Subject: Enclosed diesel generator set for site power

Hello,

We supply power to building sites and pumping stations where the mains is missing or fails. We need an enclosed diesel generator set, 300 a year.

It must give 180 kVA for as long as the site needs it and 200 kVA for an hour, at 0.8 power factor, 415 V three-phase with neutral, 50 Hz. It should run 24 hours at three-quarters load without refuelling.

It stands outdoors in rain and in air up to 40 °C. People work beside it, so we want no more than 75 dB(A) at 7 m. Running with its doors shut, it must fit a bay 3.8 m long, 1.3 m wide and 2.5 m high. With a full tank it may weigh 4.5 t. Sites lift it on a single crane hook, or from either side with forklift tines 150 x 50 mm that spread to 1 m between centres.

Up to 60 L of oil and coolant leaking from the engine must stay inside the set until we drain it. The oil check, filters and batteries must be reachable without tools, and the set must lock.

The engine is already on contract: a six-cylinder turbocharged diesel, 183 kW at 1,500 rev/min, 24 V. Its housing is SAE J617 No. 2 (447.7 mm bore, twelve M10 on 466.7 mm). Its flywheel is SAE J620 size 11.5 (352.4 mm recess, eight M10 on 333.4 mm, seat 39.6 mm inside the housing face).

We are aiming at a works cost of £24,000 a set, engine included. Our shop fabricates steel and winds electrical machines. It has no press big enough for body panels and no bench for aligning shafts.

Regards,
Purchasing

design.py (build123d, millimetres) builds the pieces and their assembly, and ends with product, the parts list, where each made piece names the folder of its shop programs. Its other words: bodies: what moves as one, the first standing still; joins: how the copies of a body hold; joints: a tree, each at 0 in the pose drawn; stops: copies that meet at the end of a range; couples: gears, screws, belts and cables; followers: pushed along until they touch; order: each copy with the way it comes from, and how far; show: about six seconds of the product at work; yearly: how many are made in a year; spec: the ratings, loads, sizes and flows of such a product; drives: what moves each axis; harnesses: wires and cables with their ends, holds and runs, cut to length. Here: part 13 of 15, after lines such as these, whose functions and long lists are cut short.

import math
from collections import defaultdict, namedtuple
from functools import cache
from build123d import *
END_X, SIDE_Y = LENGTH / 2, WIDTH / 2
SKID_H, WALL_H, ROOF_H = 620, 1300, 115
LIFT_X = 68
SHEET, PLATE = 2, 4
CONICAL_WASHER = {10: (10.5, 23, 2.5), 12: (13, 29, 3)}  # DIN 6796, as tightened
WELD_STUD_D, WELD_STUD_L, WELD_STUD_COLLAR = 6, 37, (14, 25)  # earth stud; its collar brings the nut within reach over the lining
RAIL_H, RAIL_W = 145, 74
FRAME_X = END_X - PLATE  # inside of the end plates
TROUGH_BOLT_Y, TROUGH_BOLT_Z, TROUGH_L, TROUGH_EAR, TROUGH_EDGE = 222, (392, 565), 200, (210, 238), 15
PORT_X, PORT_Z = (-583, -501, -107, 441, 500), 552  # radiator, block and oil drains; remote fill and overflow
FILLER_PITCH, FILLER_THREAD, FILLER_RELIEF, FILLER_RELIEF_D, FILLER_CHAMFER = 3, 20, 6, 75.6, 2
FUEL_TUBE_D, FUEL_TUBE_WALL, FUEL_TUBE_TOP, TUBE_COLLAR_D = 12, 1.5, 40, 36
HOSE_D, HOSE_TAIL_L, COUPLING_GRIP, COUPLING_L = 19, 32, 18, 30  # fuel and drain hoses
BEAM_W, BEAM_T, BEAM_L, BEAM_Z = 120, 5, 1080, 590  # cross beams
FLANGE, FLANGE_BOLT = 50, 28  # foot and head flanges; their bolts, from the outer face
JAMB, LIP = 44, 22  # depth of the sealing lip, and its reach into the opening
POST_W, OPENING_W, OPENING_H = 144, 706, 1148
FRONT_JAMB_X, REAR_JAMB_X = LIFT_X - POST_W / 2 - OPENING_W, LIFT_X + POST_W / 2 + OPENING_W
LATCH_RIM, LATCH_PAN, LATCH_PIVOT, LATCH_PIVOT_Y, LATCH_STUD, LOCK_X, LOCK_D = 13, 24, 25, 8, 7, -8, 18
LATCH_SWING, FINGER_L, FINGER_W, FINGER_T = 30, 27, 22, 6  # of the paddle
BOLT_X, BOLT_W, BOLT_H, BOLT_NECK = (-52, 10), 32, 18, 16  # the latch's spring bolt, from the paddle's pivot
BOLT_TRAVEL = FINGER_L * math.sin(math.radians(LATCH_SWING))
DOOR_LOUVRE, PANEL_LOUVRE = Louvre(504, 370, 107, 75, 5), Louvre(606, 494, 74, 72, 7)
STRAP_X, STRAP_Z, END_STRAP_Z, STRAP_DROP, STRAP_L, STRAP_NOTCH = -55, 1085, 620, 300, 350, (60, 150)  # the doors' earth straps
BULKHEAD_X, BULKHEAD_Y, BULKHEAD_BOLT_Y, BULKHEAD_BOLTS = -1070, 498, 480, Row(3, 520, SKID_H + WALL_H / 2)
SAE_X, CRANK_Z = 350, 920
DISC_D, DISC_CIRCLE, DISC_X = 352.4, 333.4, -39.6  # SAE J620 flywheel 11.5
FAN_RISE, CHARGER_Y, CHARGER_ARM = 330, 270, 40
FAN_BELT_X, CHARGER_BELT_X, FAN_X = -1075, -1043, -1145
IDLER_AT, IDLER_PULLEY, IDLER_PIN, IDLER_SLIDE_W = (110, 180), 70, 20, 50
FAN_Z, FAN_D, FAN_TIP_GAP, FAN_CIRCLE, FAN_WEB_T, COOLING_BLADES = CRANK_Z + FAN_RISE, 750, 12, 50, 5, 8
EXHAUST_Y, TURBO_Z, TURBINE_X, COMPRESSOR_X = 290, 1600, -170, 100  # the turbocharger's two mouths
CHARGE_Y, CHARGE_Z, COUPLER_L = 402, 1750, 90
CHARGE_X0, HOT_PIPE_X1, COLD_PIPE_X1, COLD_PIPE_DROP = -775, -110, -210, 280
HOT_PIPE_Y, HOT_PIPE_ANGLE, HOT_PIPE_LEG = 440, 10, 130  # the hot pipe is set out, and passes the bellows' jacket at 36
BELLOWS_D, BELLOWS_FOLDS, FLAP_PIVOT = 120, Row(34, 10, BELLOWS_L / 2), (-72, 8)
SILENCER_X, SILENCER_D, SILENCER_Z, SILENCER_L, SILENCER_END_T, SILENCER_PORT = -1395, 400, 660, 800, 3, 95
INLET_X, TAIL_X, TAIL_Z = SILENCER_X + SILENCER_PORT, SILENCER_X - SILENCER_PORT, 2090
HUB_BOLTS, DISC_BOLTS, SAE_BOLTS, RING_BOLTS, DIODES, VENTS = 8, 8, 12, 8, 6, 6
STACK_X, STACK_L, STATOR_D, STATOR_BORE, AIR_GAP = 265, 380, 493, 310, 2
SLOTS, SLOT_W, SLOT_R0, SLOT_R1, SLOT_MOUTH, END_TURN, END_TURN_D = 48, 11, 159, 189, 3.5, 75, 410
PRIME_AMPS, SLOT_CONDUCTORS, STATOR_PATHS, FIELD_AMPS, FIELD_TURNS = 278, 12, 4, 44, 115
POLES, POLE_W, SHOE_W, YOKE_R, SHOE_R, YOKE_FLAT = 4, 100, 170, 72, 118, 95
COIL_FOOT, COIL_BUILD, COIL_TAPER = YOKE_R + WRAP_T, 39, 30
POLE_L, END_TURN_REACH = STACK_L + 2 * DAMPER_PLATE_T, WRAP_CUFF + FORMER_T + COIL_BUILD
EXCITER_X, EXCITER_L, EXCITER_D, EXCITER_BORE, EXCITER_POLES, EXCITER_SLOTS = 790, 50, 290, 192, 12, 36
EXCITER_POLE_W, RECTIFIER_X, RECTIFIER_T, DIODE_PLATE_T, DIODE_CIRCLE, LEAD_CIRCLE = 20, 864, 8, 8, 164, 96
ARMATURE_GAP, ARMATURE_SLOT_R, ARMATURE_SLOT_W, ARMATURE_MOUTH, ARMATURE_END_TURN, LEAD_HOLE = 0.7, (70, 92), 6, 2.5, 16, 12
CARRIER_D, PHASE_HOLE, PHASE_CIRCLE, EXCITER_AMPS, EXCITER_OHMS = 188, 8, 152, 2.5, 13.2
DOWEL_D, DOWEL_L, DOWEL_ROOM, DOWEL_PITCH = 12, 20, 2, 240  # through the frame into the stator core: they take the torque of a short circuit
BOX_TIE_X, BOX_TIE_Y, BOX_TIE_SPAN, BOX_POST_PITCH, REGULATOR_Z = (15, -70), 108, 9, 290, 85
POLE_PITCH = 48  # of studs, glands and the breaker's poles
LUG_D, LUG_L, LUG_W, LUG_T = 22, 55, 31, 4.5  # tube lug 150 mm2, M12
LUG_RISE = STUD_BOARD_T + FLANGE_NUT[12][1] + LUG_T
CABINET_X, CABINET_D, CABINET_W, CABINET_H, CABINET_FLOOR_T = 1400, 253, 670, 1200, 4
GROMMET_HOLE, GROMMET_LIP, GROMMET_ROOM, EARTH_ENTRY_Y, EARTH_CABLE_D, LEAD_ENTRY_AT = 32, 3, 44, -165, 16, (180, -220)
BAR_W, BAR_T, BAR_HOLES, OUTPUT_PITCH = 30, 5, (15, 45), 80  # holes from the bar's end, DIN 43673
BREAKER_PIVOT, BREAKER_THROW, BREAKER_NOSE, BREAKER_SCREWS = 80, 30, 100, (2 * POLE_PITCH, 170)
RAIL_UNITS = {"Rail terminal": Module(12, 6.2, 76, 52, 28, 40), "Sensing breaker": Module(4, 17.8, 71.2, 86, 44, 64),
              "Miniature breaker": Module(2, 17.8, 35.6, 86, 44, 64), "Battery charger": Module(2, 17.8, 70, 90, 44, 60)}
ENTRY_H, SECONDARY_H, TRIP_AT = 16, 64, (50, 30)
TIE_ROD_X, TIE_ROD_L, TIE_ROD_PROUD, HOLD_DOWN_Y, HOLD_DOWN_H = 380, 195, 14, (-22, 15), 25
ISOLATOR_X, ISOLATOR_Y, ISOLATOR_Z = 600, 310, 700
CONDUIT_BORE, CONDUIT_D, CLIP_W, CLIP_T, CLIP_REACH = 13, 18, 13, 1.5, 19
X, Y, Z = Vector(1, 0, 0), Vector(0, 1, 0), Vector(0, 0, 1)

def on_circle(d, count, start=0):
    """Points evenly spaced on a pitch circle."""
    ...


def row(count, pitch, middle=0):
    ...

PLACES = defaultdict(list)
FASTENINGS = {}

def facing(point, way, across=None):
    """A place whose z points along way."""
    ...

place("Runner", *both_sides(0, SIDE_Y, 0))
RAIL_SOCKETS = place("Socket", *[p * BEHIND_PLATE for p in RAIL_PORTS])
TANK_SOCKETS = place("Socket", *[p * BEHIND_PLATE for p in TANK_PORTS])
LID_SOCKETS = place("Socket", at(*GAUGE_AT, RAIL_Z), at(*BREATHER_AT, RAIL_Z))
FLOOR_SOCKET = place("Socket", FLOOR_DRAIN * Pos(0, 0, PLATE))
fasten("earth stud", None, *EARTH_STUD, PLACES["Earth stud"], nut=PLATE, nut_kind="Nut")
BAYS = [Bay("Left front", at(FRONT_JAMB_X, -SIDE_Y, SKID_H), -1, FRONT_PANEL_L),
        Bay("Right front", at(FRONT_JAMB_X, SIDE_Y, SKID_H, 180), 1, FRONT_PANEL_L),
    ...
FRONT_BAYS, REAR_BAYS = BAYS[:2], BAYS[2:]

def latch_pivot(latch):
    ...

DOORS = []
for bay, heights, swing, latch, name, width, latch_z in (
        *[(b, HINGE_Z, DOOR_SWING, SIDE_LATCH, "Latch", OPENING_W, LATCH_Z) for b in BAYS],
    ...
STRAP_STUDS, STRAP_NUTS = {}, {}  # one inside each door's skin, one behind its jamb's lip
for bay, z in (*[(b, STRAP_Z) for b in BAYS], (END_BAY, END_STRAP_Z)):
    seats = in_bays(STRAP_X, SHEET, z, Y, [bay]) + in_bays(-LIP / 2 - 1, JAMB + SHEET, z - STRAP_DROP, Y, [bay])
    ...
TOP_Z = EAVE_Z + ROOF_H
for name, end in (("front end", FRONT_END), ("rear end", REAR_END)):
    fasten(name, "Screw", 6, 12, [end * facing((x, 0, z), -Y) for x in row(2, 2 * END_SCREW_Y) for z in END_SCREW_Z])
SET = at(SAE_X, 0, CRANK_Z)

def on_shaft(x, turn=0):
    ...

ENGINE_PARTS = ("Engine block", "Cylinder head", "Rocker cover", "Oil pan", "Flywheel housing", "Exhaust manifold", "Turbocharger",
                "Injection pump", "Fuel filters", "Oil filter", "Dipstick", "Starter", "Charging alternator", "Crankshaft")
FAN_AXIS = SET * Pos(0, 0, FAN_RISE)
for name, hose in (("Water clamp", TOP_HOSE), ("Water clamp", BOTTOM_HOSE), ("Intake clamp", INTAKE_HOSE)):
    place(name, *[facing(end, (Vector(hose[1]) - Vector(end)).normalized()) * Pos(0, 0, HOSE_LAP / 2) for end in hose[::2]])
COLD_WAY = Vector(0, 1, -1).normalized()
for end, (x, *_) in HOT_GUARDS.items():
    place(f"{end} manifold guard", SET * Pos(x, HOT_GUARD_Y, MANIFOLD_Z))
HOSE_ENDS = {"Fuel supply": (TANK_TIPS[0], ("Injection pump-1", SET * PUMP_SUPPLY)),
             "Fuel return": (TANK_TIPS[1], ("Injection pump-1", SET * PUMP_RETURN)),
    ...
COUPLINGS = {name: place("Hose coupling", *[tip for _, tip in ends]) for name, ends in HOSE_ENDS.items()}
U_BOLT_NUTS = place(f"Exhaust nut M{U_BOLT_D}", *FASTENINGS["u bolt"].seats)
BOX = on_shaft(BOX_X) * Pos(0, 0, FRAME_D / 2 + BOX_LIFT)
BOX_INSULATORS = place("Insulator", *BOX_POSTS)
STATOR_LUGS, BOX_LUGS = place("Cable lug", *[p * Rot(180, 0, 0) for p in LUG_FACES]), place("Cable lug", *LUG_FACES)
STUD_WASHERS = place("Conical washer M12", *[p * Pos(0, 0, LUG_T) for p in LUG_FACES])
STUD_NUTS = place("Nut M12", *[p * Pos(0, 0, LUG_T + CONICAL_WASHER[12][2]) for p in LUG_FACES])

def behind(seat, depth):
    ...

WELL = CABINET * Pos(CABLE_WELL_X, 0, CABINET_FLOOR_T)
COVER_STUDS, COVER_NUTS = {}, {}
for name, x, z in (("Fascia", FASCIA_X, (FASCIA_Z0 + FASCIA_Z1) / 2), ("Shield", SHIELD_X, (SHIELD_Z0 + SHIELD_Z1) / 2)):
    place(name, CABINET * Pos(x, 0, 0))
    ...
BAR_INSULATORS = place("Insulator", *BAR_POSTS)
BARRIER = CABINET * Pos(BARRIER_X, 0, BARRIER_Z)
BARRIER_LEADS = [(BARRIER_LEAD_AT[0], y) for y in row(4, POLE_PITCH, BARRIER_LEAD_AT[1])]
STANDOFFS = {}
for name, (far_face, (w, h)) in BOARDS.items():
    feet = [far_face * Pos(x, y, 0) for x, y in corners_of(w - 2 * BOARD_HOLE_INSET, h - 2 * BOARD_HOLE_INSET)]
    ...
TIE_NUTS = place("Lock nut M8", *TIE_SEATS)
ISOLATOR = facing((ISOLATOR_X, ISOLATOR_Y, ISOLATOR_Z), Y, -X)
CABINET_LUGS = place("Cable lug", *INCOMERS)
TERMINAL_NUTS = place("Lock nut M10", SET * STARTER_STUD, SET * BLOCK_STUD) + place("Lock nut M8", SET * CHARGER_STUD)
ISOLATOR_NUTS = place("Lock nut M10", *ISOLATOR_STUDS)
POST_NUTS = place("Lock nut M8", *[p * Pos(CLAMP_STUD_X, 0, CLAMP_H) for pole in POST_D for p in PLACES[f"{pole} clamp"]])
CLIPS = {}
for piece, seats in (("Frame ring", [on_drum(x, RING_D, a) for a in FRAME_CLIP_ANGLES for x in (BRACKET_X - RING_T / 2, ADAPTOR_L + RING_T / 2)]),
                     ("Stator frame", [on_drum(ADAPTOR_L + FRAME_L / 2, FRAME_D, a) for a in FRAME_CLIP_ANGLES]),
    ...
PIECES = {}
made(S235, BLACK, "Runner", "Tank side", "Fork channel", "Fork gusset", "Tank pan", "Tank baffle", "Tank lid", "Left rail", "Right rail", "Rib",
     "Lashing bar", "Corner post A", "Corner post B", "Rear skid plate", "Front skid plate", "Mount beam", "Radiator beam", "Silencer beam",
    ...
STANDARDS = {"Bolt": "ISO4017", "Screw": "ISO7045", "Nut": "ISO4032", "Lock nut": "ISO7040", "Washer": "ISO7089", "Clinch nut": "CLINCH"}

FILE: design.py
PIECES.update({name: {"bought": name.replace(kind, standard)} for kind, standard in STANDARDS.items() for name in PLACES if name.startswith(f"{kind} M")})
PIECES.update({name: {"bought": sold_as} for name, sold_as in (
    ("Bearing inner ring", "BEARING 6310"), ("Bearing outer ring", "BEARING 6310"), ("Bearing O ring", "ORING 110x3"),
    ("Lock nut M4", "ISO10511 M4"), ("Core dowel", f"ISO2338 {DOWEL_D}x{DOWEL_L}"),
    ("Rivet", "RIVET 3x3"), ("Standoff", "STANDOFF M3x10"), ("Tie rod", f"ROD M8x{TIE_ROD_L}"))})


def copies(*names):
    """The copies of these pieces, or lists of pieces; a copy's own name stands for itself."""
    found = []
    for name in names:
        found += copies(*name) if isinstance(name, list) else [f"{name}-{k + 1}" for k in range(len(PLACES[name]))] if name in PLACES else [name]
    return found


def where(copy):
    piece, _, number = copy.rpartition("-")
    return PLACES[piece][int(number) - 1]


def pointing(location, way=Z):
    return Vector(*[round(v, 6) + 0.0 for v in (location * Pos(way)).position - location.position])


# ---- Order of assembly. Each step also notes what joins its pieces.
# Steel is MAG welded, the tank's seams and the lifting arch without a break; stainless steel and aluminium are TIG welded; studs by drawn arc.
# The roofs' and walls' bolted seams get a bead of sealant, which is drawn only in the trench
JOINS = []


def join(kind, these, *hosts):
    """Joins copies to their hosts; a host piece with several copies shares them out in turn."""
    these = copies(these)
    for host in hosts:
        host = copies(host)
        JOINS.extend([copy, host[k * len(host) // len(these)], kind] for k, copy in enumerate(these))


def put(these, way=Z, travel=60, *joined, via=None):
    """Steps that bring copies in along their own axis 'way'; a group (@) comes in along the product's.
    via(point) gives the further points by which a hand carries a copy from there to the open."""
    if joined:
        join(joined[0], these, *joined[1:])
    batches = defaultdict(list)
    for copy in copies(these):
        moves = [(way if copy[0] == "@" else pointing(where(copy), way)) * travel]
        if via:
            start = where(copy).position + moves[0]
            points = [start, *map(Vector, via(start))]
            moves += [b - a for a, b in zip(points, points[1:]) if (b - a).length > 0.1]
        batches[tuple(tuple(round(v, 2) + 0.0 for v in move) for move in moves)].append(copy)
    return [{"put": batch, "path": moves} if len(moves) > 1 else {"put": batch, "from": Vector(moves[0]).normalized(), "travel": travel}
            for moves, batch in batches.items()]


def one_by_one(these, *how, **more):
    return [step for copy in copies(these) for step in put(copy, *how, **more)]


def to_y(y):
    """Across the set, to this distance from its middle."""
    return lambda p: [(p.X, math.copysign(y, p.Y), p.Z)]


def over_and_across(lift, y):
    return lambda p: [p + lift * Z, *to_y(y)(p + lift * Z)]


def off_the_shaft(p):
    return [p + Vector(0, p.Y, p.Z - CRANK_Z).normalized() * 160]


def off_the_pipe(p):
    return [p + Y * math.copysign(60, p.Y - EXHAUST_Y)]


def past_the_post(p):
    """From behind a centre post to the front door's opening."""
    y = math.copysign(400, p.Y)
    return [(p.X, y, p.Z), (LIFT_X - POST_W, y, p.Z)] if abs(p.X - LIFT_X) < POST_W and p.Z < FAN_Z else []


def from_under_the_turbine(p):
    return [p + 30 * Z, p + 30 * Z + 200 * Y] if p.Y > 0 else past_the_post(p)


def over_the_isolator(p):
    return [(p.X, y, ISOLATOR_Z + 70) for y in (p.Y, SIDE_Y)]


def over_the_sill(p):
    """From under the rail's flange up to the door opening."""
    return [(p.X, math.copysign(455, p.Y), z) for z in (p.Z, CRANK_Z)]


def under_a_trap(p):
    """Off the wall's foot; from under a sound trap or the hot charge pipe to the door opening, from under the cabinet's deck down to the ground."""
    y, under_the_deck = math.copysign(455, p.Y), p.X > CABINET_X and p.Z < SKID_H
    if y > 0 and BULKHEAD_X < p.X < HOT_PIPE_X1:
        return [*over_the_sill(p), (HOT_PIPE_X1, y, CRANK_Z)]
    return [(p.X, y, p.Z), (p.X, y, 0) if under_the_deck else (min(p.X, REAR_JAMB_X - 100), y, p.Z)]


def through_a_vent(p):
    angle = math.radians(60) * round(math.atan2(p.Y, p.Z - CRANK_Z) / math.radians(60))
    return [(p.X, r * math.sin(angle), CRANK_Z + r * math.cos(angle)) for r in (DISC_CIRCLE / 2, 430)]


def through_an_end(p):
    """Along the wall, and out at the end whose panel is still off."""
    side, x = math.copysign(1, p.Y), max(p.X, -600)
    if p.X < BULKHEAD_X:
        return [(p.X, side * 400, p.Z), (p.X, side * 400, 1700), (-END_X - 100, side * 400, 1700)]
    y = side * min(abs(p.Y), 470)
    if side > 0 and p.X < HOT_PIPE_X1 and p.Z > CHARGE_Z:  # over the hot charge pipe
        x = HOT_PIPE_X1 - HOT_PIPE_LEG / 2
        return [(p.X, y, p.Z), (x, y, p.Z), (x, y, 1250), (x, 385, 1250), (END_X + 100, 385, 1250)]
    return [(p.X, y, p.Z), (p.X, y, 1250), (x, y, 1250), (x, side * 385, 1250), (END_X + 100, side * 385, 1250)]


def off_the_jamb(p):
    aside = p + X * math.copysign(40, LIFT_X - p.X)
    return [aside, *through_an_end(aside)]


def off_the_trench(p):
    """Out from over the roof cap's flange, and along under the roof to a door opening."""
    x, y = LIFT_X + math.copysign(POST_W + FLANGE, p.X - LIFT_X), -SIDE_Y + 80
    return [(x, p.Y, p.Z), (x, y, p.Z), (x, y, 1500), (x, -SIDE_Y - 100, 1500)]


def behind_the_trough(p):
    return [(FRAME_X - TROUGH_L - 25, p.Y, z) for z in (p.Z, 0)]


def past_the_upright(p):
    """Out of the centre post's open top, or off the wall."""
    return [(p.X, p.Y, TOP_Z)] if abs(p.X - LIFT_X) < POST_W / 2 else to_y(390)(p)


def in_place(these, how, *joined):
    if joined:
        join(joined[0], these, *joined[1:])
    return [{"put": [copy], "in_place": how} for copy in copies(these)]


def screw(*joints, via=None, nuts_via=None):
    steps = []
    for f in (FASTENINGS[joint] for joint in joints):
        steps += put(f.washers, Z, 5, via=via) + put(f.screws, Z, f.length + 4, via=via) + put(f.nuts, Z, f.length - f.grip + 2, via=nuts_via or via)
    return steps


def clinch(joint, *hosts):
    return put(FASTENINGS[joint].clinch_nuts, Z, 10, "press", *hosts)


def group(name, first, *steps):
    return [{"group": name, "steps": [{"put": copies(first)}, *[s for batch in steps for s in batch]]}]


def couple(*pieces, via=None):
    return [step for name, ends in HOSE_ENDS.items() for coupling, (host, _) in zip(COUPLINGS[name], ends) if host in copies(*pieces)
            for step in put(coupling, Z, COUPLING_GRIP + 5, "crimp", host, via=via)]


SIDES, RAILS, RUNNERS = copies("Tank side"), copies("Left rail", "Right rail"), copies("Runner")
BEAMS, WELD_NUTS = ["Mount beam-2", "Mount beam-1", "Radiator beam-1", "Silencer beam-2", "Silencer beam-1"], copies("Weld nut M12")
ORDER = [{"put": RUNNERS}]
ORDER += put("Fork channel", Z, 60, "weld", *RUNNERS) + put("Tank pan", Z, 60, "weld", *copies("Fork channel"))
ORDER += put("Tank side", Z, 500, "weld", RUNNERS, "Tank pan", *copies("Fork channel")) + put(TANK_SOCKETS, Z, 40, "weld", 2 * SIDES)
ORDER += put("Tank baffle", Z, 420, "weld", "Tank pan", *SIDES) + put("Tank lid", Z, 60, "weld", "Tank pan", *SIDES)
ORDER += put(RAILS, Z, 60, "weld", SIDES) + put("Rib", -Y, 90, "weld", 4 * SIDES, 4 * RAILS, 4 * RUNNERS)
ORDER += put("Lashing bar", -Y, 60, "weld", ["Rib-3", "Rib-4"], ["Rib-5", "Rib-6"]) + put("Fork gusset", -Y, 90, "weld", 4 * SIDES, 4 * RUNNERS)
ORDER += put(["Corner post A", "Corner post B"], -Y, 90, "weld", 2 * SIDES, 2 * RAILS, 2 * RUNNERS)
for beam, nuts in zip(BEAMS, (WELD_NUTS[4:8], WELD_NUTS[:4], copies("Weld nut M10"), WELD_NUTS[10:], WELD_NUTS[8:10])):
    ORDER += group(beam.lower(), beam, put(nuts, Z, 120, "weld", beam)) + put("@" + beam.lower(), -X, where(beam).position.X + END_X + BEAM_W)
    join("weld", beam, *RAILS)
    if beam == "Radiator beam-1":
        ORDER += put("Front kerb", -X, 700, "weld", "Tank lid", *RAILS)
ORDER += put("Anchor web", Y, 90, "weld", 2 * RAILS) + put("Arch anchor", Y, 90, "weld", RAILS, copies("Anchor web")[:2], copies("Anchor web")[2:])
ORDER += put(RAIL_SOCKETS, Z, 80, "weld", "Left rail")
ORDER += put("Drain plate", Z, 40, "weld", "Right rail", SIDES[1]) + put(FLOOR_SOCKET, Z, 40, "weld", "Drain plate")
ORDER += put("Overflow pipe", Z, 35, "weld", "Tank lid", RAIL_SOCKETS[-1], via=to_y(300)) + put("Rear kerb", X, 400, "weld", "Tank lid", *RAILS)
ORDER += put(["Rear skid plate", "Front skid plate"], -Y, 90, "weld", *RAILS, *SIDES) + put("Cabinet deck", Z, 80, "weld", "Rear skid plate", *RAILS)
ORDER += put(["Filler neck", *LID_SOCKETS, "Battery tray", "Isolator bracket"], Z, 400, "weld", "Tank lid")
for tube, collar in zip(copies("Dip tube", "Tank stub"), copies("Tube collar")):
    ORDER += group(tube.lower(), tube, put(collar, Z, 60, "weld", tube)) + put("@" + tube.lower(), Z, 400)
join("weld", "Tube collar", "Tank lid")
ORDER += put("Drain plug", Z, 30) + put("Hose tail", Z, 70) + put(["Fuel gauge", "Tank breather", "Filler cap"], Z, 420)
ORDER += couple("Hose tail", via=to_y(400)) + couple("Dip tube", "Tank stub")
ORDER += put("Earth stud", Z, 40) + screw("earth stud") + put("Cable trough", -Z, 220) + screw("trough")
ORDER += one_by_one("Cable cleat", X, 80) + screw("cleat", via=behind_the_trough, nuts_via=lambda p: [(p.X, p.Y, 0)])
ORDER += put("Rubber mount") + screw("mount base") + put("Radiator mount")
for k, post in enumerate(copies("Centre post")):
    ORDER += group(post.lower(), post, put(copies("Striker bar")[k:len(BAYS):2], Y, 40, "weld", post)) + put("@" + post.lower())
for k in (1, 2):
    ORDER += group(f"upright {k}", f"Arch sole-{k}", put(f"Arch upright-{k}", Z, 40, "weld", f"Arch sole-{k}"),
                   put(f"Arch plate-{k}", Z, 40, "weld", f"Arch upright-{k}")) + put(f"@upright {k}", Z, WALL_H + 50)
ORDER += screw("arch foot", via=to_y(380))
ORDER += one_by_one("Battery", Z, 320) + put("Battery clamp") + put("Tie rod", Z, 200) + put(FASTENINGS["tie rods"].nuts, Z, 12, via=to_y(200)) + put(TIE_NUTS, Z, 20)
ORDER += put("Plus clamp", Z, 80, "clamp", "Battery") + put("Minus clamp", Z, 80, "clamp", "Battery")
ORDER += put(["Battery isolator", "Isolator knob"], Z, 70) + screw("isolator")

ORDER += group("pole wheel", "Rotor core", put("Damper plate", X), put("Damper bar", X, STACK_L + 30, "weld", *copies("Damper plate")),
               put("End turn bar", X, STACK_L + 100, "glue", "Rotor core"), put("Pole wrap", X, POLE_L + 60, "glue", "Rotor core"),
               put("Pole end former", X, 60, "glue", "End turn bar"),
               in_place("Field coil", "wound", "glue", copies("Pole wrap")[::2], copies("Pole wrap")[1::2]),
               put("Coil support", X, STACK_L + 60), put("Support spacer"), screw("coil supports"))
ORDER += group("armature", "Exciter armature core", in_place("Exciter armature winding", "wound", "glue", "Exciter armature core"))
ORDER += group("rectifier", "Rectifier carrier", put("Diode plate", X), screw("diode plates"), put("Rotating diode"), put("Varistor"), screw("varistors"))
ORDER += group("rotor", "Rotor shaft", put("Core key", Z, 20, "press", "Rotor shaft"), put("@pole wheel", X, 750),
               put("Exciter key", Z, 20, "press", "Rotor shaft"), put("@armature", X, 180), put("@rectifier", X, 90),
               put("Rectifier circlip", X, 70, "snap", "Rotor shaft"),
               put(["Bearing inner ring", "Bearing outer ring"]), put("Shaft key-2", Z, 20, "press", "Rotor shaft"),
               put("Rotor fan", -X, 180, "press", "Rotor shaft"), put("Shaft key-1", Z, 20, "press", "Rotor shaft"),
               put("Drive hub", -X, 110, "press", "Rotor shaft"), one_by_one(copies("Drive disc")[::-1], -X, 20), put("Disc clamp ring", -X), screw("hub"))
join("press", ["Rotor core", "Exciter armature core", "Rectifier carrier", "Bearing inner ring"], "Rotor shaft")
ORDER += group("stator", "Stator core", put("Slot liner", X, STACK_L + 20, "glue", "Stator core"), in_place("Stator winding", "wound", "glue", *copies("Slot liner")),
               put("Slot wedge", X, STACK_L + 100, "glue", "Stator winding"))
ORDER += group("exciter field", "Exciter field core", put("Exciter magnet", X, 60, "glue", "Exciter field core"),
               in_place("Exciter field coil", "wound", "glue", "Exciter field core"))
ORDER += group("end bracket", "End bracket", put("@exciter field", -X, 120))
ORDER += group("bearing carrier", "Bearing carrier", put("Bearing O ring", -Z, 30, "press", "Bearing carrier"))
join("press", ["Stator core", "Exciter field core"], ["Stator frame", "End bracket"])  # the exciter's with retaining compound
POWER_GLAND_COPIES, POWER_NUTS = copies("Power gland"), copies("Power gland nut")
ORDER += group("stud board", "Stud board", screw("studs"))
ORDER += group("terminal box", "Terminal box", clinch("box lid", "Terminal box"), clinch("box gland plate", "Terminal box"),
               put(STANDOFFS["Regulator board"], -Z, 15, "press", "Terminal box"))
ORDER += group("alternator", "Stator frame", put("Frame ring", -X, 40, "weld", "Stator frame"),
               put("Foot saddle", -Z, 160, "weld", "Stator frame"), put("Alternator foot", -Z, 40, "weld", *copies("Foot saddle")),
               put(["Box saddle", "Alternator lug"], Z, 80, "weld", "Stator frame"), put("Box skirt", Z, 60, "weld", "Stator frame", *copies("Box saddle")),
               put("@terminal box"), put("@stator", X, 600), put("Core dowel", Z, 40, "press", "Stator frame"),  # the holes' rims are peened over them
               put("Adaptor", -X), screw("adaptor"), put("@rotor", -X, 960), put("@end bracket", X, 190), screw("end bracket"),
               put("@bearing carrier", X, 40), screw("bearing carrier"),
               put("Bearing cover", X), screw("bearing cover"), put("Regulator board", Z, 30), screw("Regulator board", via=lambda p: [p + 100 * X]),
               put(BOX_INSULATORS, Z, 170), screw("box posts", via=to_y(300)), put("@stud board", Z, 150), screw("stud board"),
               put("Gland plate-1"), screw("box gland plate"), put(POWER_GLAND_COPIES[:4], Z, 20), put(POWER_NUTS[:4], Z, 20), put(STATOR_LUGS, -Z, 50))
join("weld", "Terminal box", *copies("Box saddle"))
join("press", "Bearing outer ring", "Bearing O ring")  # it slides in its bore; only the ring, squeezed by a sixth, keeps it from spinning
for k, foot in enumerate(copies("Engine foot")):
    ORDER += group(foot.lower(), foot, put(copies("Foot gusset")[2 * k:2 * k + 2], -Y, 140, "weld", foot))
ORDER += group("power unit", [*ENGINE_PARTS, "Fan hub", "Charger pulley", "Idler pulley"],
               in_place(["Charger belt", "Fan belt"], "wound"),  # endless belts, laid over the slackened pulleys
               put("@engine foot-1", -Y), put("@engine foot-2", Y), screw("engine foot"), put("@alternator", X, 90), screw("housing", via=off_the_shaft),
               put(FASTENINGS["discs"].screws, Z, 96, via=through_a_vent),
               put("Air screen", Z, 60), screw("screens"), put("Left case guard", X, 400), put("Right case guard", -X, 400),
               one_by_one([*FASTENINGS["case guard"].screws, *FASTENINGS["case guard head"].screws], Z, 16),
               put("Cooling fan", -X), screw("fan"), couple(*ENGINE_PARTS), put("Loom fuse"), screw("loom fuse"),
               put("Front manifold guard", Y, 200), put("Rear manifold guard", X, 260), screw("manifold guard"))
ORDER += [{"put": ["@power unit"], "path": [100 * Z, -40 * Y, 1500 * Z]}] + screw("mount top", via=to_y(600))
ORDER += group("cleaner bracket", "Cleaner bracket", put("Cleaner gusset", -Y, 140, "weld", "Cleaner bracket"))
ORDER += put("Intake hose", X) + put("@cleaner bracket") + screw("cleaner bracket") + put("Air cleaner", -Y) + screw("cleaner")
ORDER += put("Top hose", Z, 50) + put("Bottom hose", -Z, 50) + put("Charge hose", -Z, 50)
for pipe, beads, way in (("Hot charge pipe", copies("Hose bead")[:2], -X), ("Cold charge pipe", copies("Hose bead")[2:], -COLD_WAY)):
    ORDER += group(pipe.lower(), pipe, put(beads, Z, 20, "weld", pipe)) + put("@" + pipe.lower(), way, 50)
ORDER += put("Hump hose", -Z, 50)
ORDER += group("shroud", "Fan shroud", clinch("fan guard", "Fan shroud"))
ORDER += group("cooling pack", ["Radiator", "Charge cooler"], put("@shroud", X), screw("shroud")) + put("@cooling pack", -X, 150) + screw("radiator foot", via=over_and_across(20, SIDE_Y))
ORDER += in_place("Water clamp", "opened", "clamp", ["Top hose", "Bottom hose"]) + in_place("Intake clamp", "opened", "clamp", "Intake hose")

ORDER += in_place("Charge clamp", "opened", "clamp", ["Charge hose", "Hump hose"])
ORDER += couple("Radiator")
for hose, ends in (("Top hose", ("Cylinder head", "Radiator")), ("Bottom hose", ("Engine block", "Radiator")), ("Intake hose", ("Turbocharger", "Air cleaner")),
                   ("Charge hose-1", ("Turbocharger", "Hot charge pipe")), ("Charge hose-2", ("Cylinder head", "Cold charge pipe")),
                   ("Hump hose-1", ("Charge cooler", "Hot charge pipe")), ("Hump hose-2", ("Charge cooler", "Cold charge pipe"))):
    join("press", hose, *ends)  # stretched over its spigots, and held by the clips; drawn at the spigots' size
for k, guard in enumerate(copies("Fan guard", "Fan guard end")):
    ORDER += group(guard.lower(), guard, put(FASTENINGS["belt guard"].clinch_nuts[2 * k:2 * k + 2], Z, 10, "press", guard))
ORDER += one_by_one(["@fan guard end-1", "@fan guard end-2"], -Y, 900) + put("@fan guard-1", Y) + put("@fan guard-2", -Y) + screw("fan guard")
ORDER += group("bulkhead", "Bulkhead", clinch("closing plate", "Bulkhead"), put("Pipe hanger", -X), screw("hanger"), put("Radiator seal", X, 40, "glue", "Bulkhead"))
ORDER += [{"put": ["@bulkhead"], "path": [Z * RAIL_H, -60 * X]}] + screw("radiator stay")
ORDER += group("silencer", "Silencer shell", put("Silencer baffle-1", -Z, 260, "weld", "Silencer shell"), put("Silencer baffle-2", Z, 280, "weld", "Silencer shell"),
               put("Silencer floor", -Z, 40, "weld", "Silencer shell"), put("Silencer top", Z, 40, "weld", "Silencer shell"),
               put(["Silencer inlet", "Tail pipe"], Z, 700, "weld", "Silencer top"), put("Exhaust flange-3", Z, 30, "weld", "Silencer inlet"),
               put("Silencer socket", Z, 40, "weld", "Silencer floor"), put("Silencer plug", Z, 30),
               put("Silencer stand", -Z, 40, "weld", "Silencer floor"), in_place("Silencer lagging", "wound", "tie", "Silencer shell"))
ORDER += put("Tank heat shield", -Y, 60, via=lambda p: [p + 200 * Z]) + put("@silencer", Z, 200)
ORDER += screw("silencer foot", via=lambda p: [p + X * math.copysign(70, p.X - SILENCER_X)])
ORDER += put("Exhaust gasket", Z, 20)
ORDER += group("exhaust pipe", "Exhaust pipe", put("Exhaust bellows", -Z, 30, "weld", "Exhaust pipe"), put("Exhaust elbow-2", Z, 30, "weld", "Exhaust bellows"),
               put("Exhaust elbow-1", -Z, 30, "weld", "Exhaust elbow-2"), put(["Exhaust flange-1", "Exhaust flange-2"], -Z, 30, "weld", ["Exhaust elbow-1", "Exhaust pipe"]),
               in_place("Exhaust lagging", "wound", "tie", "Exhaust pipe")) + put("@exhaust pipe", Z, 500) + screw("turbine", "silencer inlet", via=off_the_pipe)
ORDER += in_place("Turbine jacket", "wound", "tie", "Turbocharger") + in_place("Bellows jacket", "wound", "tie", "Exhaust elbow-1")
ORDER += group("u bolt", "Pipe U bolt", put(U_BOLT_NUTS, -Z, 40))
ORDER += put("@u bolt", Z, 200) + screw("u bolt", via=off_the_pipe) + put("Closing plate", Z, 120) + screw("closing plate")

ORDER += group("switch panel", "Mounting plate", put(STANDOFFS["Relay board"], -Z, 15, "press", "Mounting plate"),
               [{"put": copies("Main breaker", "Breaker handle"), "from": list(X), "travel": 60}], screw("breaker"),
               [{"put": copies("Inner output bar", "Outer output bar", "Incoming bar"), "from": list(X), "travel": 90}], screw("breaker terminals"),
               put("Current transformer", -Y, 200), screw("transformers"), put(BAR_INSULATORS[:4], -Y, 150), put(BAR_INSULATORS[4:]), screw("post feet"),
               put("Earth bar"), screw("post heads", "earth lugs"),
               put(FASTENINGS["load lugs"].washers), put(FASTENINGS["load lugs"].screws), put(FASTENINGS["load lugs"].nuts, Z, 25),
               put("DIN rail"), screw("din rail"), one_by_one(["Rail terminal", "Battery charger"], Z, 30, "snap", "DIN rail"),
               put("Wiring duct"), screw("duct"), put("Breaker bracket", X), screw("breaker bracket"), put("Breaker rail"), screw("breaker rail"),
               one_by_one(["Sensing breaker", "Miniature breaker"], Z, 30, "snap", "Breaker rail"), put("Relay board"), screw("Relay board"))
COVER_EARTH = {name: put(stud, Z, 40, "weld", name) + put(COVER_NUTS[name]) for name, stud in COVER_STUDS.items()}
ORDER += group("shield", "Shield", COVER_EARTH["Shield"])
ORDER += group("fascia", "Fascia", COVER_EARTH["Fascia"], put("Controller"), screw("controller"), put(["Stop switch-1", "Stop button-1"]),
               put(["Alarm lamp", "Key switch"]), put(copies("Device nut")[:3]))
COVER_RAILS = copies("Shield rail", "Fascia rail")
for rail in COVER_RAILS:
    nuts = [nut for nut in FASTENINGS[rail.split()[0].lower()].clinch_nuts if where(nut).position.Y * where(rail).position.Y > 0]
    ORDER += group(rail.lower(), rail, put(nuts, Z, 10, "press", rail))
join("weld", [*COVER_RAILS, "Barrier ledge"], "Cabinet shell")
ORDER += group("cabinet", "Cabinet shell", clinch("cabinet gland plate", "Cabinet shell"), put("Cabinet floor", -Z, 40, "weld", "Cabinet shell"),
               put("Shield sill", Z, CABINET_H, "weld", "Cabinet floor", "Cabinet shell"),
               one_by_one(["@" + rail.lower() for rail in COVER_RAILS], Z, CABINET_H),
               [{"put": copies("Barrier ledge"), "from": list(Z), "travel": CABINET_H}], put("Cabinet top", Z, 40, "weld", "Cabinet shell"),
               one_by_one(["Socket shelf", "Blank shelf"], Z, 1, "weld", "Cabinet shell", via=to_y(150)),
               put("Transfer socket", via=to_y(150)), put("Device nut-4", via=to_y(150)),
               put("Load gland plate", Z, 120), screw("load gland plate"), put([*copies("Blind grommet")[:-1], "Earth grommet"], Z, 20, "snap", "Load gland plate"),
               put(copies("Blind grommet")[-1], Z, 20, "snap", "Cabinet floor"),
               put("Gland plate-2"), screw("cabinet gland plate"), put([*POWER_GLAND_COPIES[4:], "Small gland"], Z, 20),
               put(POWER_NUTS[4:], Z, 20), one_by_one("Small gland nut", Z, 20, via=to_y(200)),
               put("@switch panel", X, 280), screw("mounting plate"))
ORDER += put("@cabinet") + screw("cabinet foot", via=over_and_across(80, 180), nuts_via=lambda p: [])
ORDER += put(BOX_LUGS, Z, 50) + put(CABINET_LUGS, -X, 90) + screw("incoming lugs") + put("Bar barrier", X, 300) + screw("barrier")
ORDER += put(STUD_WASHERS, Z, 30) + put(STUD_NUTS, Z, 30) + put("Terminal box lid") + screw("box lid", "frame earth")
ORDER += one_by_one("Loom clip", Z, 25, via=past_the_post) + screw(*[f"{piece} clips" for piece in CLIPS if piece != "Engine block"])
ORDER += screw("Engine block clips", via=from_under_the_turbine) + put("Duct lid", Z, 20, "snap", "Wiring duct", via=lambda p: [p + 100 * Z])
ORDER += put(TERMINAL_NUTS, Z, 25, via=past_the_post) + put(POST_NUTS, Z, 25)
ORDER += put(ISOLATOR_NUTS, Z, 25, via=over_the_isolator) + put("Post boot", Z, 50, "press", "Plus clamp")
ORDER += put("@shield", X, 170) + screw("shield") + put("@fascia", X, 90) + screw("fascia")

ORDER += put("Door sill", -Y, RAIL_W + 60) + screw("sill", nuts_via=over_the_sill)
ORDER += group("lifting beam", "Lifting plate", put(["Lifting eye", "Weld nut M16"], Z, 40, "weld", "Lifting plate"),
               put("Lifting beam", Z, 220, "weld", "Lifting plate", "Lifting eye"))
for name, louvre in (("Door", DOOR_LOUVRE), ("Panel", PANEL_LOUVRE)):
    for k, cage in enumerate(copies(f"{name} louvre cage")):
        ORDER += group(cage.lower(), cage, put(copies(f"{name} louvre blade")[k * louvre.blades:(k + 1) * louvre.blades], -Y, 60, "weld", cage))


def louvre_steps(cage, skin):
    join("weld", cage, skin)
    trap = cage.replace("louvre cage", "sound trap")
    return (put("@" + cage.lower(), pointing(where(cage), Y), 70) + put(trap, Y, 40, "weld", cage)
            + put(cage.replace("louvre cage", "trap lining"), Z, PANEL_LOUVRE.h + 40, "glue", trap))


for k, bay in enumerate(BAYS, 1):
    panel, side = f"{bay.name} panel", 2 - k % 2
    inside = (put(f"Wall stiffener-{side}", Y, 60, "weld", panel) + put([f"Fan bay lining-{side}", f"Outlet lining-{side}"], Y * bay.hand, 10, "glue", panel)
              if bay in FRONT_BAYS else louvre_steps(f"Panel louvre cage-{side}", panel) + put(f"Rear panel lining-{side}", Y * bay.hand, 200, "glue", panel))
    ORDER += group(panel.lower(), panel, put(f"Corner strip-{k}", Y, 60, "weld", panel), put(STRAP_STUDS[bay.name][1], Z, 40, "weld", panel),
                   inside, put(f"Holder socket-{k}"), screw(f"{bay.name} socket"))
    ORDER += put("@" + panel.lower(), pointing(bay.frame, -Y), 220)
ORDER += screw("wall foot", via=under_a_trap) + screw("bulkhead") + put("Door header", -Y)
ORDER += put(FASTENINGS["header"].screws, Z, 45, via=to_y(480)) + put(FASTENINGS["header"].nuts, Z, 12.5, via=past_the_upright)
ORDER += put("Header lining", Y, 50, "glue", "Door header") + put("@lifting beam") + screw("arch head", via=to_y(400))
ORDER += put("Door seal", -Y, 60, "glue", [f"{b.name} panel" for b in BAYS], "Door header", "Door sill", 2 * copies("Centre post"))
ORDER += put("Left belt guard", X, 600) + put("Right belt guard", -X, 600) + one_by_one(FASTENINGS["belt guard"].screws, Z, 16)  # through the door openings


def door_steps(door):
    name = door.bay.name
    hinges = [step for pair in zip(door.leaves, door.flaps) for step in put(list(pair), -Y)]
    return put([door.housing, door.paddle, door.lock, door.bolt], -Y) + screw(f"{name} latch") + hinges + put(FASTENINGS[f"{name} flaps"].screws, Z, 30)


ORDER += group("control door", "Control door", put(STRAP_STUDS["Control"][0], Z, 60, "weld", "Control door"), put("Pawl guide", Y, 60, "weld", "Control door"),
               put("Window gasket", -Y, 20, "snap", "Control door"), put("Window pane", -Y, 20), door_steps(DOORS[-1]))
ORDER += group("control end", "Control panel", put(["Control jamb", "Striker jamb"], Y, 40, "weld", "Control panel"),
               put("Control lintel", Z, 40, "weld", "Control panel"), put(copies("Striker bar")[-1], Y, 40, "weld", "Striker jamb"),
               put(STRAP_STUDS["Control"][1], Z, 40, "weld", "Control jamb-1"), put("Rating plate", -Y), put("Rivet", Z, 15), put("Door buffer"), screw("buffer"),
               put(["Stop switch-2", "Stop button-2"]), put("Device nut-5"),
               put("Control door seal", -Y, 60, "glue", *copies("Control jamb", "Striker jamb", "Control lintel")), put("@control door", X, 80),
               screw("Control leaves"), put("Small latch pawl", -X, 40, via=lambda p: [p - 60 * X]), screw("Control pawl"), put(STRAP_NUTS["Control"]))
ORDER += group("front end", "Front end panel", one_by_one(["Outlet stiffener", "Outlet sound trap"], Y, 60, "weld", "Front end panel"),
               put("Outlet trap lining", Z, WALL_H, "glue", "Outlet sound trap"), put("End lining", Y, 60, "glue", "Front end panel"))
ORDER += group("front roof", "Front roof", clinch("grille", "Front roof"), clinch("hatch", "Front roof"),
               put(["Roof cap-1", "Roof cap-2"], -Y, 70, "weld", "Front roof"), put(["Roof bow-1", "Heat shield"], -Z, 130, "weld", "Front roof"),
               put("Front roof lining", -Z, 130, "glue", "Front roof"), put("Roof scupper", -Y, 30, "snap", "Front roof"))
ORDER += group("rear roof", "Rear roof", put(["Roof cap-3", "Roof cap-4"], -Y, 70, "weld", "Rear roof"), put("Roof bow-2", -Z, 130, "weld", "Rear roof"),
               put("Rear roof lining", -Z, 130, "glue", "Rear roof"))
ORDER += put("@front roof", Z, 220) + put("@rear roof", Z, 220) + screw("eave", via=through_an_end) + screw("trench", via=off_the_trench)
ORDER += in_place("Trench sealant", "poured", "glue", "Lifting plate", ["Roof cap-2", "Roof cap-3"]) + put("@front end", -X, 90) + screw("front end")
ORDER += put(["Outlet grille", "Radiator hatch"], Z, 80) + screw("grille", "hatch") + put(["Rain cap collar", "Rain cap flap"])
join("clamp", "Rain cap collar", "Tail pipe")
for k, door in enumerate(DOORS[:4], 1):
    leaf, side = f"{door.bay.name} door", 2 - k % 2
    end, louvre = ("Front", []) if door.bay in FRONT_BAYS else ("Rear", louvre_steps(f"Door louvre cage-{side}", leaf))
    ORDER += group(leaf.lower(), leaf, put(STRAP_STUDS[door.bay.name][0], Z, 60, "weld", leaf), louvre, door_steps(door),
                   put(f"Holder peg-{k}"), screw(f"{door.bay.name} peg"), put(f"{end} door lining-{side}", Y * door.bay.hand, 60, "glue", leaf))
    ORDER += put("@" + leaf.lower(), pointing(door.bay.frame, -Y), 220) + screw(f"{door.bay.name} leaves", via=through_an_end)
    ORDER += put(door.pawl, Z, 30, via=through_an_end) + screw(f"{door.bay.name} pawl", via=through_an_end)
    ORDER += put(STRAP_NUTS[door.bay.name], Z, 18, via=off_the_jamb)
ORDER += put("@control end", X, 90) + screw("rear end")


# ---- What moves
def members(name):
    """Every copy that a group of the order holds."""
    steps = next(step["steps"] for step in ORDER if step.get("group") == name)
    return [c for step in steps for copy in step["put"] for c in (members(copy[1:]) if copy[0] == "@" else [copy])]


def hinge(name, on, point, axis, **more):
    return {"name": name, "type": "hinge", "on": on, "moves": name, "at": point, "axis": axis, **more}


BODIES = {"frame": [],
          "crank": ["Crankshaft-1", *FASTENINGS["discs"].screws, *[c for c in members("rotor") if c != "Bearing outer ring-1"]],
          "fan": ["Fan hub-1", "Cooling fan-1", *FASTENINGS["fan"].screws],
          "charger": ["Charger pulley-1"], "idler": ["Idler pulley-1"], "breaker": ["Breaker handle-1"], "emergency stop": ["Stop button-1"], "outside stop": ["Stop button-2"],
          "isolator": ["Isolator knob-1"], "rain cap": ["Rain cap flap-1"], "filler cap": ["Filler cap-1"]}
JOINTS = [hinge("crank", "frame", SET.position, X), hinge("fan", "frame", (FAN_AXIS * Pos(FAN_BELT_X, 0, 0)).position, X),
          hinge("charger", "frame", (FAN_AXIS * Pos(CHARGER_BELT_X, CHARGER_Y, 0)).position, X),
          hinge("idler", "frame", (SET * Pos(FAN_BELT_X, *IDLER_AT)).position, X),
          hinge("breaker", "frame", where("Breaker handle-1").position, -Y, range=[0, BREAKER_THROW], holds_by=["Main breaker-1", "Breaker handle-1"]),
          hinge("isolator", "frame", ISOLATOR.position, -Y, range=[0, 90], holds_by=["Battery isolator-1", "Isolator knob-1"]),
          hinge("rain cap", "frame", [TAIL_X + FLAP_PIVOT[0], EXHAUST_Y, TAIL_Z + FLAP_PIVOT[1]], -Y, range=[0, 80], holds_by="load"),
          {"name": "emergency stop", "type": "slide", "on": "frame", "moves": "emergency stop", "at": where("Stop button-1").position, "axis": -X,
           "range": [0, 5], "holds_by": ["Stop switch-1", "Stop button-1"]},
          {"name": "outside stop", "type": "slide", "on": "frame", "moves": "outside stop", "at": where("Stop button-2").position, "axis": -X,
           "range": [0, 5], "holds_by": ["Stop switch-2", "Stop button-2"]},
          {"name": "filler cap", "type": "screw", "on": "frame", "moves": "filler cap", "at": where("Filler cap-1").position, "axis": Z,
           "pitch": FILLER_PITCH, "range": [0, 2160], "comes_out": True}]
STOPS = [{"joint": joint, "at": end, "between": pair} for joint, top, pair in (
    ("breaker", BREAKER_THROW, ["Breaker handle-1", "Main breaker-1"]), ("isolator", 90, ["Isolator knob-1", "Battery isolator-1"]),
    ("emergency stop", 5, ["Stop button-1", "Stop switch-1"]), ("outside stop", 5, ["Stop button-2", "Stop switch-2"])) for end in (0, top)]
FOLLOWERS = []
for k, door in enumerate(DOORS, 1):
    name, paddle, bolt = (f"{door.bay.name} {body}".lower() for body in ("door", "latch", "bolt"))
    BODIES[paddle], BODIES[bolt] = [door.paddle, door.lock], [door.bolt, door.pawl, *FASTENINGS[f"{door.bay.name} pawl"].screws]
    BODIES[name] = [c for c in members(name) if c not in door.leaves + BODIES[paddle] + BODIES[bolt]] + STRAP_NUTS[door.bay.name][:1]
    JOINTS += [hinge(name, "frame", door.axis, Z * door.bay.hand, range=[0, door.swing], after={paddle: LATCH_SWING}, lifts_off=True, holds_by="hand"),
               hinge(paddle, name, (door.latch_at * Pos(latch_pivot(door.latch), LATCH_PIVOT_Y, 0)).position, pointing(door.latch_at),
                     range=[0, LATCH_SWING], holds_by=[door.housing, door.paddle]),  # by the latch's own spring, which is not drawn
               {"name": bolt, "type": "slide", "on": name, "moves": bolt, "at": (where(door.bolt) * Pos(0, LATCH_PAN + BOLT_H / 2, 0)).position,
                "axis": pointing(door.latch_at, -X), "range": [0, BOLT_TRAVEL]}]
    FOLLOWERS.append({"joint": bolt, "between": [door.bolt, door.paddle], "toward": -1})
    STOPS += [{"joint": name, "at": door.swing, "between": [f"Holder peg-{k}", f"Holder socket-{k}"] if door.bay in BAYS else ["Control door-1", "Door buffer-1"]},
              {"joint": paddle, "at": LATCH_SWING, "between": [door.paddle, door.housing]},
              *[{"joint": bolt, "at": travel, "between": [door.bolt, door.housing]} for travel in (0, BOLT_TRAVEL)]]


# ---- Hoses and wiring
# Supplies and what they feed:
#   415 V, 306 A: stator, studs, main breaker 320 A, current transformers, output bars; 150 mm2.
#   65 V, 5 A fuse: the stator's auxiliary winding, regulator board, the exciter's twelve field coils (33 V, 2.5 A); it senses studs N and L1; 1.5 mm2.
#     Two magnets in the exciter's poles start it.
#   On the rotor, 44 A: exciter armature, six diodes with two varistors, four field coils in series; 2.5 and 6 mm2.
#   24 V, 500 A while cranking: two batteries in series, isolator, starter, block; 50 mm2. The charging alternator gives 45 A; 16 mm2.
#   24 V, 10 A: starter's stud, loom fuse, miniature breaker 1, the relay board's fuse, key switch, controller; either stop switch breaks fuel and crank; 1 to 2.5 mm2.
#     Its relays feed the fuel solenoid (2 A), the starter's relay (4 A) and the breaker's shunt trip (1.5 A); the controller lights the alarm lamp.
#   415 V sensing, 2 A: incoming bars, sensing breaker, controller; 1 and 1.5 mm2. Current transformers, 5 A: 2.5 mm2.
#     The four leads ahead of the sensing breaker have no fuse: they are short, stand apart, and each has its own hole in the barrier.
#   240 V mains, 10 A: transfer socket, miniature breaker 2, battery charger, whose 3 A go back through miniature breaker 1; 1.5 mm2.
#   Senders of oil pressure, coolant temperature and level, fuel level and speed, fed by the controller: 0.5 and 0.75 mm2.
#   Earth: 70 mm2 to the neutral and the skid, 16 mm2 in the cabinet, 6 mm2 to each door, the fascia, the shield and the control panel.
#   Both fans are driven by the crankshaft, and take no current.
HARNESSES = []
PHASES = {"N": "blue", "L1": "brown", "L2": "black", "L3": "grey"}
STANDBY_AMPS, CHARGING_AMPS = 306, 45
CONDUIT, THIN_CONDUIT = f"conduit {CONDUIT_BORE}", "conduit 7"


def end(copy, by, spot, **more):
    """A plug, or a row of wire ends; the spot's z is the way out, its x the row."""
    return {"on": copy, "by": by, "at": spot.position, "out": pointing(spot), "row": pointing(spot, X), **more}


def eye(copy, d, seat, out):
    return {"on": copy, "by": f"ring M{d}", "at": seat.position, "out": Vector(out).normalized(), "row": pointing(seat)}


def bolted_eye(joint, number, out, depth=0):
    """On a bolt of a joint: under its head, or at this depth under its nut."""
    fastening = FASTENINGS[joint]
    seat = fastening.seats[number - 1]
    return eye(fastening.screws[number - 1], fastening.d, behind(seat, depth) if depth else seat, out)


def stud_eye(stud, out):
    return eye(stud, WELD_STUD_D, where(stud) * Pos(0, 0, WELD_STUD_COLLAR[1]), out)

def lug(copy, host):
    return end(host, "ring M12", where(copy) * facing((LUG_L, 0, LUG_D / 2), X, Z), drawn=copy, fitted_in_place=True, mm2=150)


def coil_end(copy, point, out):
    return end(copy, "lead", where(copy) * facing(point, Vector(out).normalized(), Z if out[0] else X))


def terminals(copy, side, first=1, last=None):
    """Ferrules in some poles of a unit on the rail, above (1) or below (-1)."""
    unit = RAIL_UNITS[copy.rpartition("-")[0]]
    poles = row(unit.poles, unit.pitch)[first - 1:last]
    return end(copy, "ferrule", where(copy) * facing(((poles[0] + poles[-1]) / 2, side * unit.height / 2, ENTRY_H), Y * side), pitch=unit.pitch)


def in_clip(piece, number):
    copy = CLIPS[piece][number - 1]
    return {"by": copy, "at": (where(copy) * Pos(0, CLIP_REACH, CONDUIT_D / 2 + CLIP_T)).position, "along": pointing(where(copy), X)}


def in_gland(copy):
    return {"by": copy, "at": (where(copy) * Pos(0, 0, 9)).position, "along": pointing(where(copy))}


def fork(point, along, **more):
    return {"at": point, "along": Vector(along).normalized(), **more}


def box_ties(side):
    return {f"tie {k}": fork((BOX * Pos(x, side * BOX_TIE_Y, SHEET + 3.5)).position, X, tie="Terminal box-1") for k, x in enumerate(BOX_TIE_X, 1)}


def regulator_plug(reference):
    return {"board": "Regulator board-1", "ref": reference, "fitted_in_place": True, "keyed": "coding pegs"}


def stator_end(y):
    return coil_end("Stator winding-1", (STACK_L + 50, y, math.sqrt(END_TURN_D ** 2 / 4 - y ** 2)), (0, 0, 1))


def covered(cover, *runs):
    return [{"via": run, "cover": cover} for run in runs]


def in_turn(nets, a, b, wire, amps, first=1, to=1, step=1):
    """Wires from pins that follow each other."""
    return [[net, f"{a}.{first + k}", f"{b}.{to + step * k}", wire, amps] for k, net in enumerate(nets)]


def harness(name, after, ends, runs, **parts):
    HARNESSES.append({"name": name, "after": after, "ends": ends, "runs": runs, **parts})


def link(name, after, a, b, nets, wire, amps, *way, **holds):
    harness(name, after, {"a": a, "b": b}, [["a", *way, "b"]], wires=in_turn(nets.split(), "a", "b", wire, amps), holds=holds)


def hose(name, kind, *way):
    ends = {key: end(copy, "fitting", tip * Pos(1.5, 0, COUPLING_L), drawn=coupling) for key, (copy, tip), coupling in zip("ab", HOSE_ENDS[name], COUPLINGS[name])}
    harness(name, COUPLINGS["Radiator drain"][-1], ends, [["a", *way, "b"]], cables=[{"kind": f"black {kind} hose, bore {FUEL_TUBE_D}", "d": HOSE_D, "from": "a", "to": "b"}])


hose("Fuel supply", "NBR fuel", 735, (-50, -300, 700), (-220, -300, 790), (-390, -295, 880))
hose("Fuel return", "NBR fuel", 670, (20, -270, 740), (-120, -255, 820), (-250, -230, 880))
hose("Radiator drain", "EPDM coolant", 480, (-620, -320, 570), (-770, -252, 640))
hose("Block drain", "EPDM coolant", 545, (-508, -345, 600), (-530, -325, 750), (-548, -315, 890))
hose("Sump drain", "NBR oil", 270)
hose("Remote fill", "NBR fuel", 340, *[(PORT_X[3], y, z) for y, z in ((-370, 590), (-280, 630), (-220, 605))])

# On the rotor
FIELD_COILS, EXCITER_COILS, FIELD_WIRE = copies("Field coil"), copies("Exciter field coil"), "6 mm2 silicone red"
FIELD_ENDS = [[coil_end(coil, (POLE_L / 2 + END_TURN_REACH - 10, y, COIL_FOOT + COIL_TAPER - 10), (1, 0, -1)) for y in (24, -24)] for coil in FIELD_COILS]
for k in range(1, POLES):
    link(f"Pole link {k}", FIELD_COILS[-1], FIELD_ENDS[k - 1][1], FIELD_ENDS[k][0], f"POLE{k}", FIELD_WIRE, FIELD_AMPS, 120)
for net, start, hole, number in (("ROTOR+", FIELD_ENDS[0][0], 1, 1), ("ROTOR-", FIELD_ENDS[-1][1], 0, 4)):
    passage = [(on_shaft(x) * Pos(0, *on_circle(LEAD_CIRCLE, DIODES)[hole])).position for x in (EXCITER_X - 50, EXCITER_X, EXCITER_X + EXCITER_L, RECTIFIER_X)]
    seat = FASTENINGS["diode plates"].seats[number - 1]
    link(f"Field lead {net[-1]}", FASTENINGS["diode plates"].screws[-1], {**start, "by": "weld", "after": "@rectifier"},
         bolted_eye("diode plates", number, passage[-1] - seat.position), net, FIELD_WIRE, FIELD_AMPS,
         78, "band", 134, *passage[1:3], band=fork(passage[0], X, by="tape", on="Rotor shaft-1", after="@rectifier"))  # glass banding, varnished
for k, (diode, (y, z)) in enumerate(zip(copies("Rotating diode"), on_circle(PHASE_CIRCLE, DIODES))):
    start, tag = coil_end("Exciter armature winding-1", (EXCITER_L + ARMATURE_END_TURN, y, z), (1, 0, 0)), (where(diode) * Pos(0, 0, 11.5)).position
    way = Vector(0, y - tag.Y, CRANK_Z + z - tag.Z).normalized()
    link(f"Diode lead {k + 1}", "@rectifier", start, end(diode, "solder", facing(tag + 2 * way, way)), f"ARMATURE{k % 3 + 1}", "2.5 mm2 silicone yellow",
         round(FIELD_AMPS / math.sqrt(3)), 67)

# In the alternator, and from it to the main breaker
for k in range(1, EXCITER_POLES):
    link(f"Exciter link {k}", EXCITER_COILS[-1], *[coil_end(coil, (-35.6, 17.6 * s, 113), (-1, s, 0)) for coil, s in zip(EXCITER_COILS[k - 1:], (-1, 1))],
         f"EXCITER{k}", "1 mm2 silicone white", EXCITER_AMPS, 28)
harness("Exciter leads", FASTENINGS["stud board"].screws[-1],
        {"first": coil_end(EXCITER_COILS[0], (-40, 4, 113), (-1, 0, 0)), "last": coil_end(EXCITER_COILS[-1], (-40, -4, 113), (-1, 0, 0)),
         "board": regulator_plug("J2")},
        [["first", 85, "pair"], ["last", 75, "pair"],
         *covered("sleeve", ["pair", 80, "lacing", 147, (1030, 101, 1150), (1008, 103, 1193), "tie 1", 90, "tie 2", 165, (858, 100, 1217), (885, 75, 1272), "board"])],
        holds={"pair": fork((1092, 55, 1075), (-0.2, 0.6, 0.8)), "lacing": fork((1052, 100, 1104), X, by="tape", on="Stator winding-1"), **box_ties(1)},
        wires=[["F+", "board.1", "first.1", "1.5 mm2 silicone red", EXCITER_AMPS], ["F-", "board.3", "last.1", "1.5 mm2 silicone black", EXCITER_AMPS]])
harness("Auxiliary leads", FASTENINGS["stud board"].screws[-1], {"winding": stator_end(-98), "board": regulator_plug("J1")},
        covered("sleeve", ["winding", 157, (1040, -98, 1160), (1008, -103, 1193), "tie 1", 85, "tie 2", 175, (858, -100, 1217), (885, -90, 1282), "board"]),
        holds=box_ties(-1), wires=in_turn(("AUX1", "AUX2"), "winding", "board", "1.5 mm2 silicone yellow", 2, step=2))
LUGS_ON = FASTENINGS["incoming lugs"].nuts[-1]
for k, (net, colour) in enumerate(PHASES.items()):
    y, stud, bar, cable = row(4, POLE_PITCH)[k], FASTENINGS["studs"].nuts[k], f"Incoming bar-{k + 1}", f"150 mm2 silicone {colour}"
    link(f"Stator lead {net}", STATOR_LUGS[-1], stator_end(y), lug(STATOR_LUGS[k], stud), net, cable, STANDBY_AMPS, (169, 158, 158, 169)[k])
    link(f"Output cable {net}", CABINET_LUGS[-1], lug(BOX_LUGS[k], stud), lug(CABINET_LUGS[k], bar), net, cable, STANDBY_AMPS, 136, "box", 305, "cabinet", 57,
         box=in_gland(POWER_GLAND_COPIES[k]), cabinet=in_gland(POWER_GLAND_COPIES[k + 4]))
    link(f"Sensing lead {net}", LUGS_ON, bolted_eye("incoming lugs", k + 1, (-1, -2, 0), BAR_T + LUG_T),
         {**terminals("Sensing breaker-1", -1, k + 1, k + 1), "after": FASTENINGS["barrier"].screws[-1]},
         net, f"1.5 mm2 silicone {colour}", 0.1, (315, 335, 355, 375)[k], *[(BARRIER * Pos(*BARRIER_LEADS[k], z)).position for z in (-8, 14)])
harness("Regulator sensing", STUD_WASHERS[-1],
        {**{net: bolted_eye("studs", k, -X, LUG_RISE + LUG_T + CONICAL_WASHER[12][2]) for k, net in enumerate(("N", "L1"), 1)},
         "board": regulator_plug("J3")}, [["board", 59, "N"], ["board", 75, "L1"]],
        wires=[[net, f"board.{pin}", f"{net}.1", f"1.5 mm2 silicone {PHASES[net]}", 0.01] for net, pin in (("L1", 1), ("N", 3))])

# Earth: neutral, mounting plate, cabinet and skid go to the earth bar; straps bridge one rubber mount and each door's hinges
EARTH_WIRE, BOND_WIRE = "70 mm2 flex green-yellow", "6 mm2 flex green-yellow"
link("Neutral link", LUGS_ON, bolted_eye("incoming lugs", 1, -Y), bolted_eye("earth lugs", 4, (0, 1, 2), BAR_T), "N>PE", EARTH_WIRE, 0, 400)
link("Main earth", LUGS_ON, bolted_eye("earth lugs", 1, (0, 1, -2), BAR_T), eye("Earth stud-1", 12, where("Earth stud-1"), Z - X), "PE", EARTH_WIRE, 0,
     795, *[(WELL * Pos(0, EARTH_ENTRY_Y, z)).position for z in (25, -30)], (1476, -220, 490), (1560, -380, 370))
link("Plate earth", LUGS_ON, bolted_eye("earth lugs", 2, -Y, BAR_T), bolted_eye("mounting plate", 1, (0, -1, 1)), "PE", "16 mm2 flex green-yellow", 0, 135)
link("Cabinet earth", LUGS_ON, bolted_eye("earth lugs", 3, -Y, BAR_T), bolted_eye("cabinet foot", 1, Y), "PE", "16 mm2 flex green-yellow", 0,
     355, (1480, -260, 830), (1480, -215, 680))
link("Frame earth", FASTENINGS["frame earth"].nuts[0], bolted_eye("frame earth", 1, -Y), bolted_eye("mount base", 5, X - Y), "PE", EARTH_WIRE, 0,
     260, (858, -385, 640))
link("Fascia earth", LUGS_ON, stud_eye(COVER_STUDS["Fascia"], -Z), bolted_eye("mounting plate", 2, (0, -1, -1)), "PE", BOND_WIRE, 0, 350, (1510, -285, 1640))
link("Shield earth", LUGS_ON, stud_eye(COVER_STUDS["Shield"], -Z), bolted_eye("mounting plate", 3, (0, 1, -1)), "PE", BOND_WIRE, 0, 290, (1465, 280, 720))
link("Control panel earth", FASTENINGS["rear end"].screws[-1], stud_eye(STRAP_STUDS["Control"][1], -Z), bolted_eye("cabinet foot", 4, -X), "PE", BOND_WIRE, 0,
     380, (1560, 285, 720))
for door in DOORS:
    studs = STRAP_STUDS[door.bay.name]
    eyes = [stud_eye(stud, way) for stud, way in zip(studs, (-Z, Z))]
    bow = (where(studs[0]) * Pos(0, 0, 2 * JAMB + WELD_STUD_COLLAR[1])).position - Z * STRAP_DROP / 2
    link(f"{door.bay.name} door earth", door.pawl, *eyes, "PE", BOND_WIRE, 0, STRAP_L, bow)
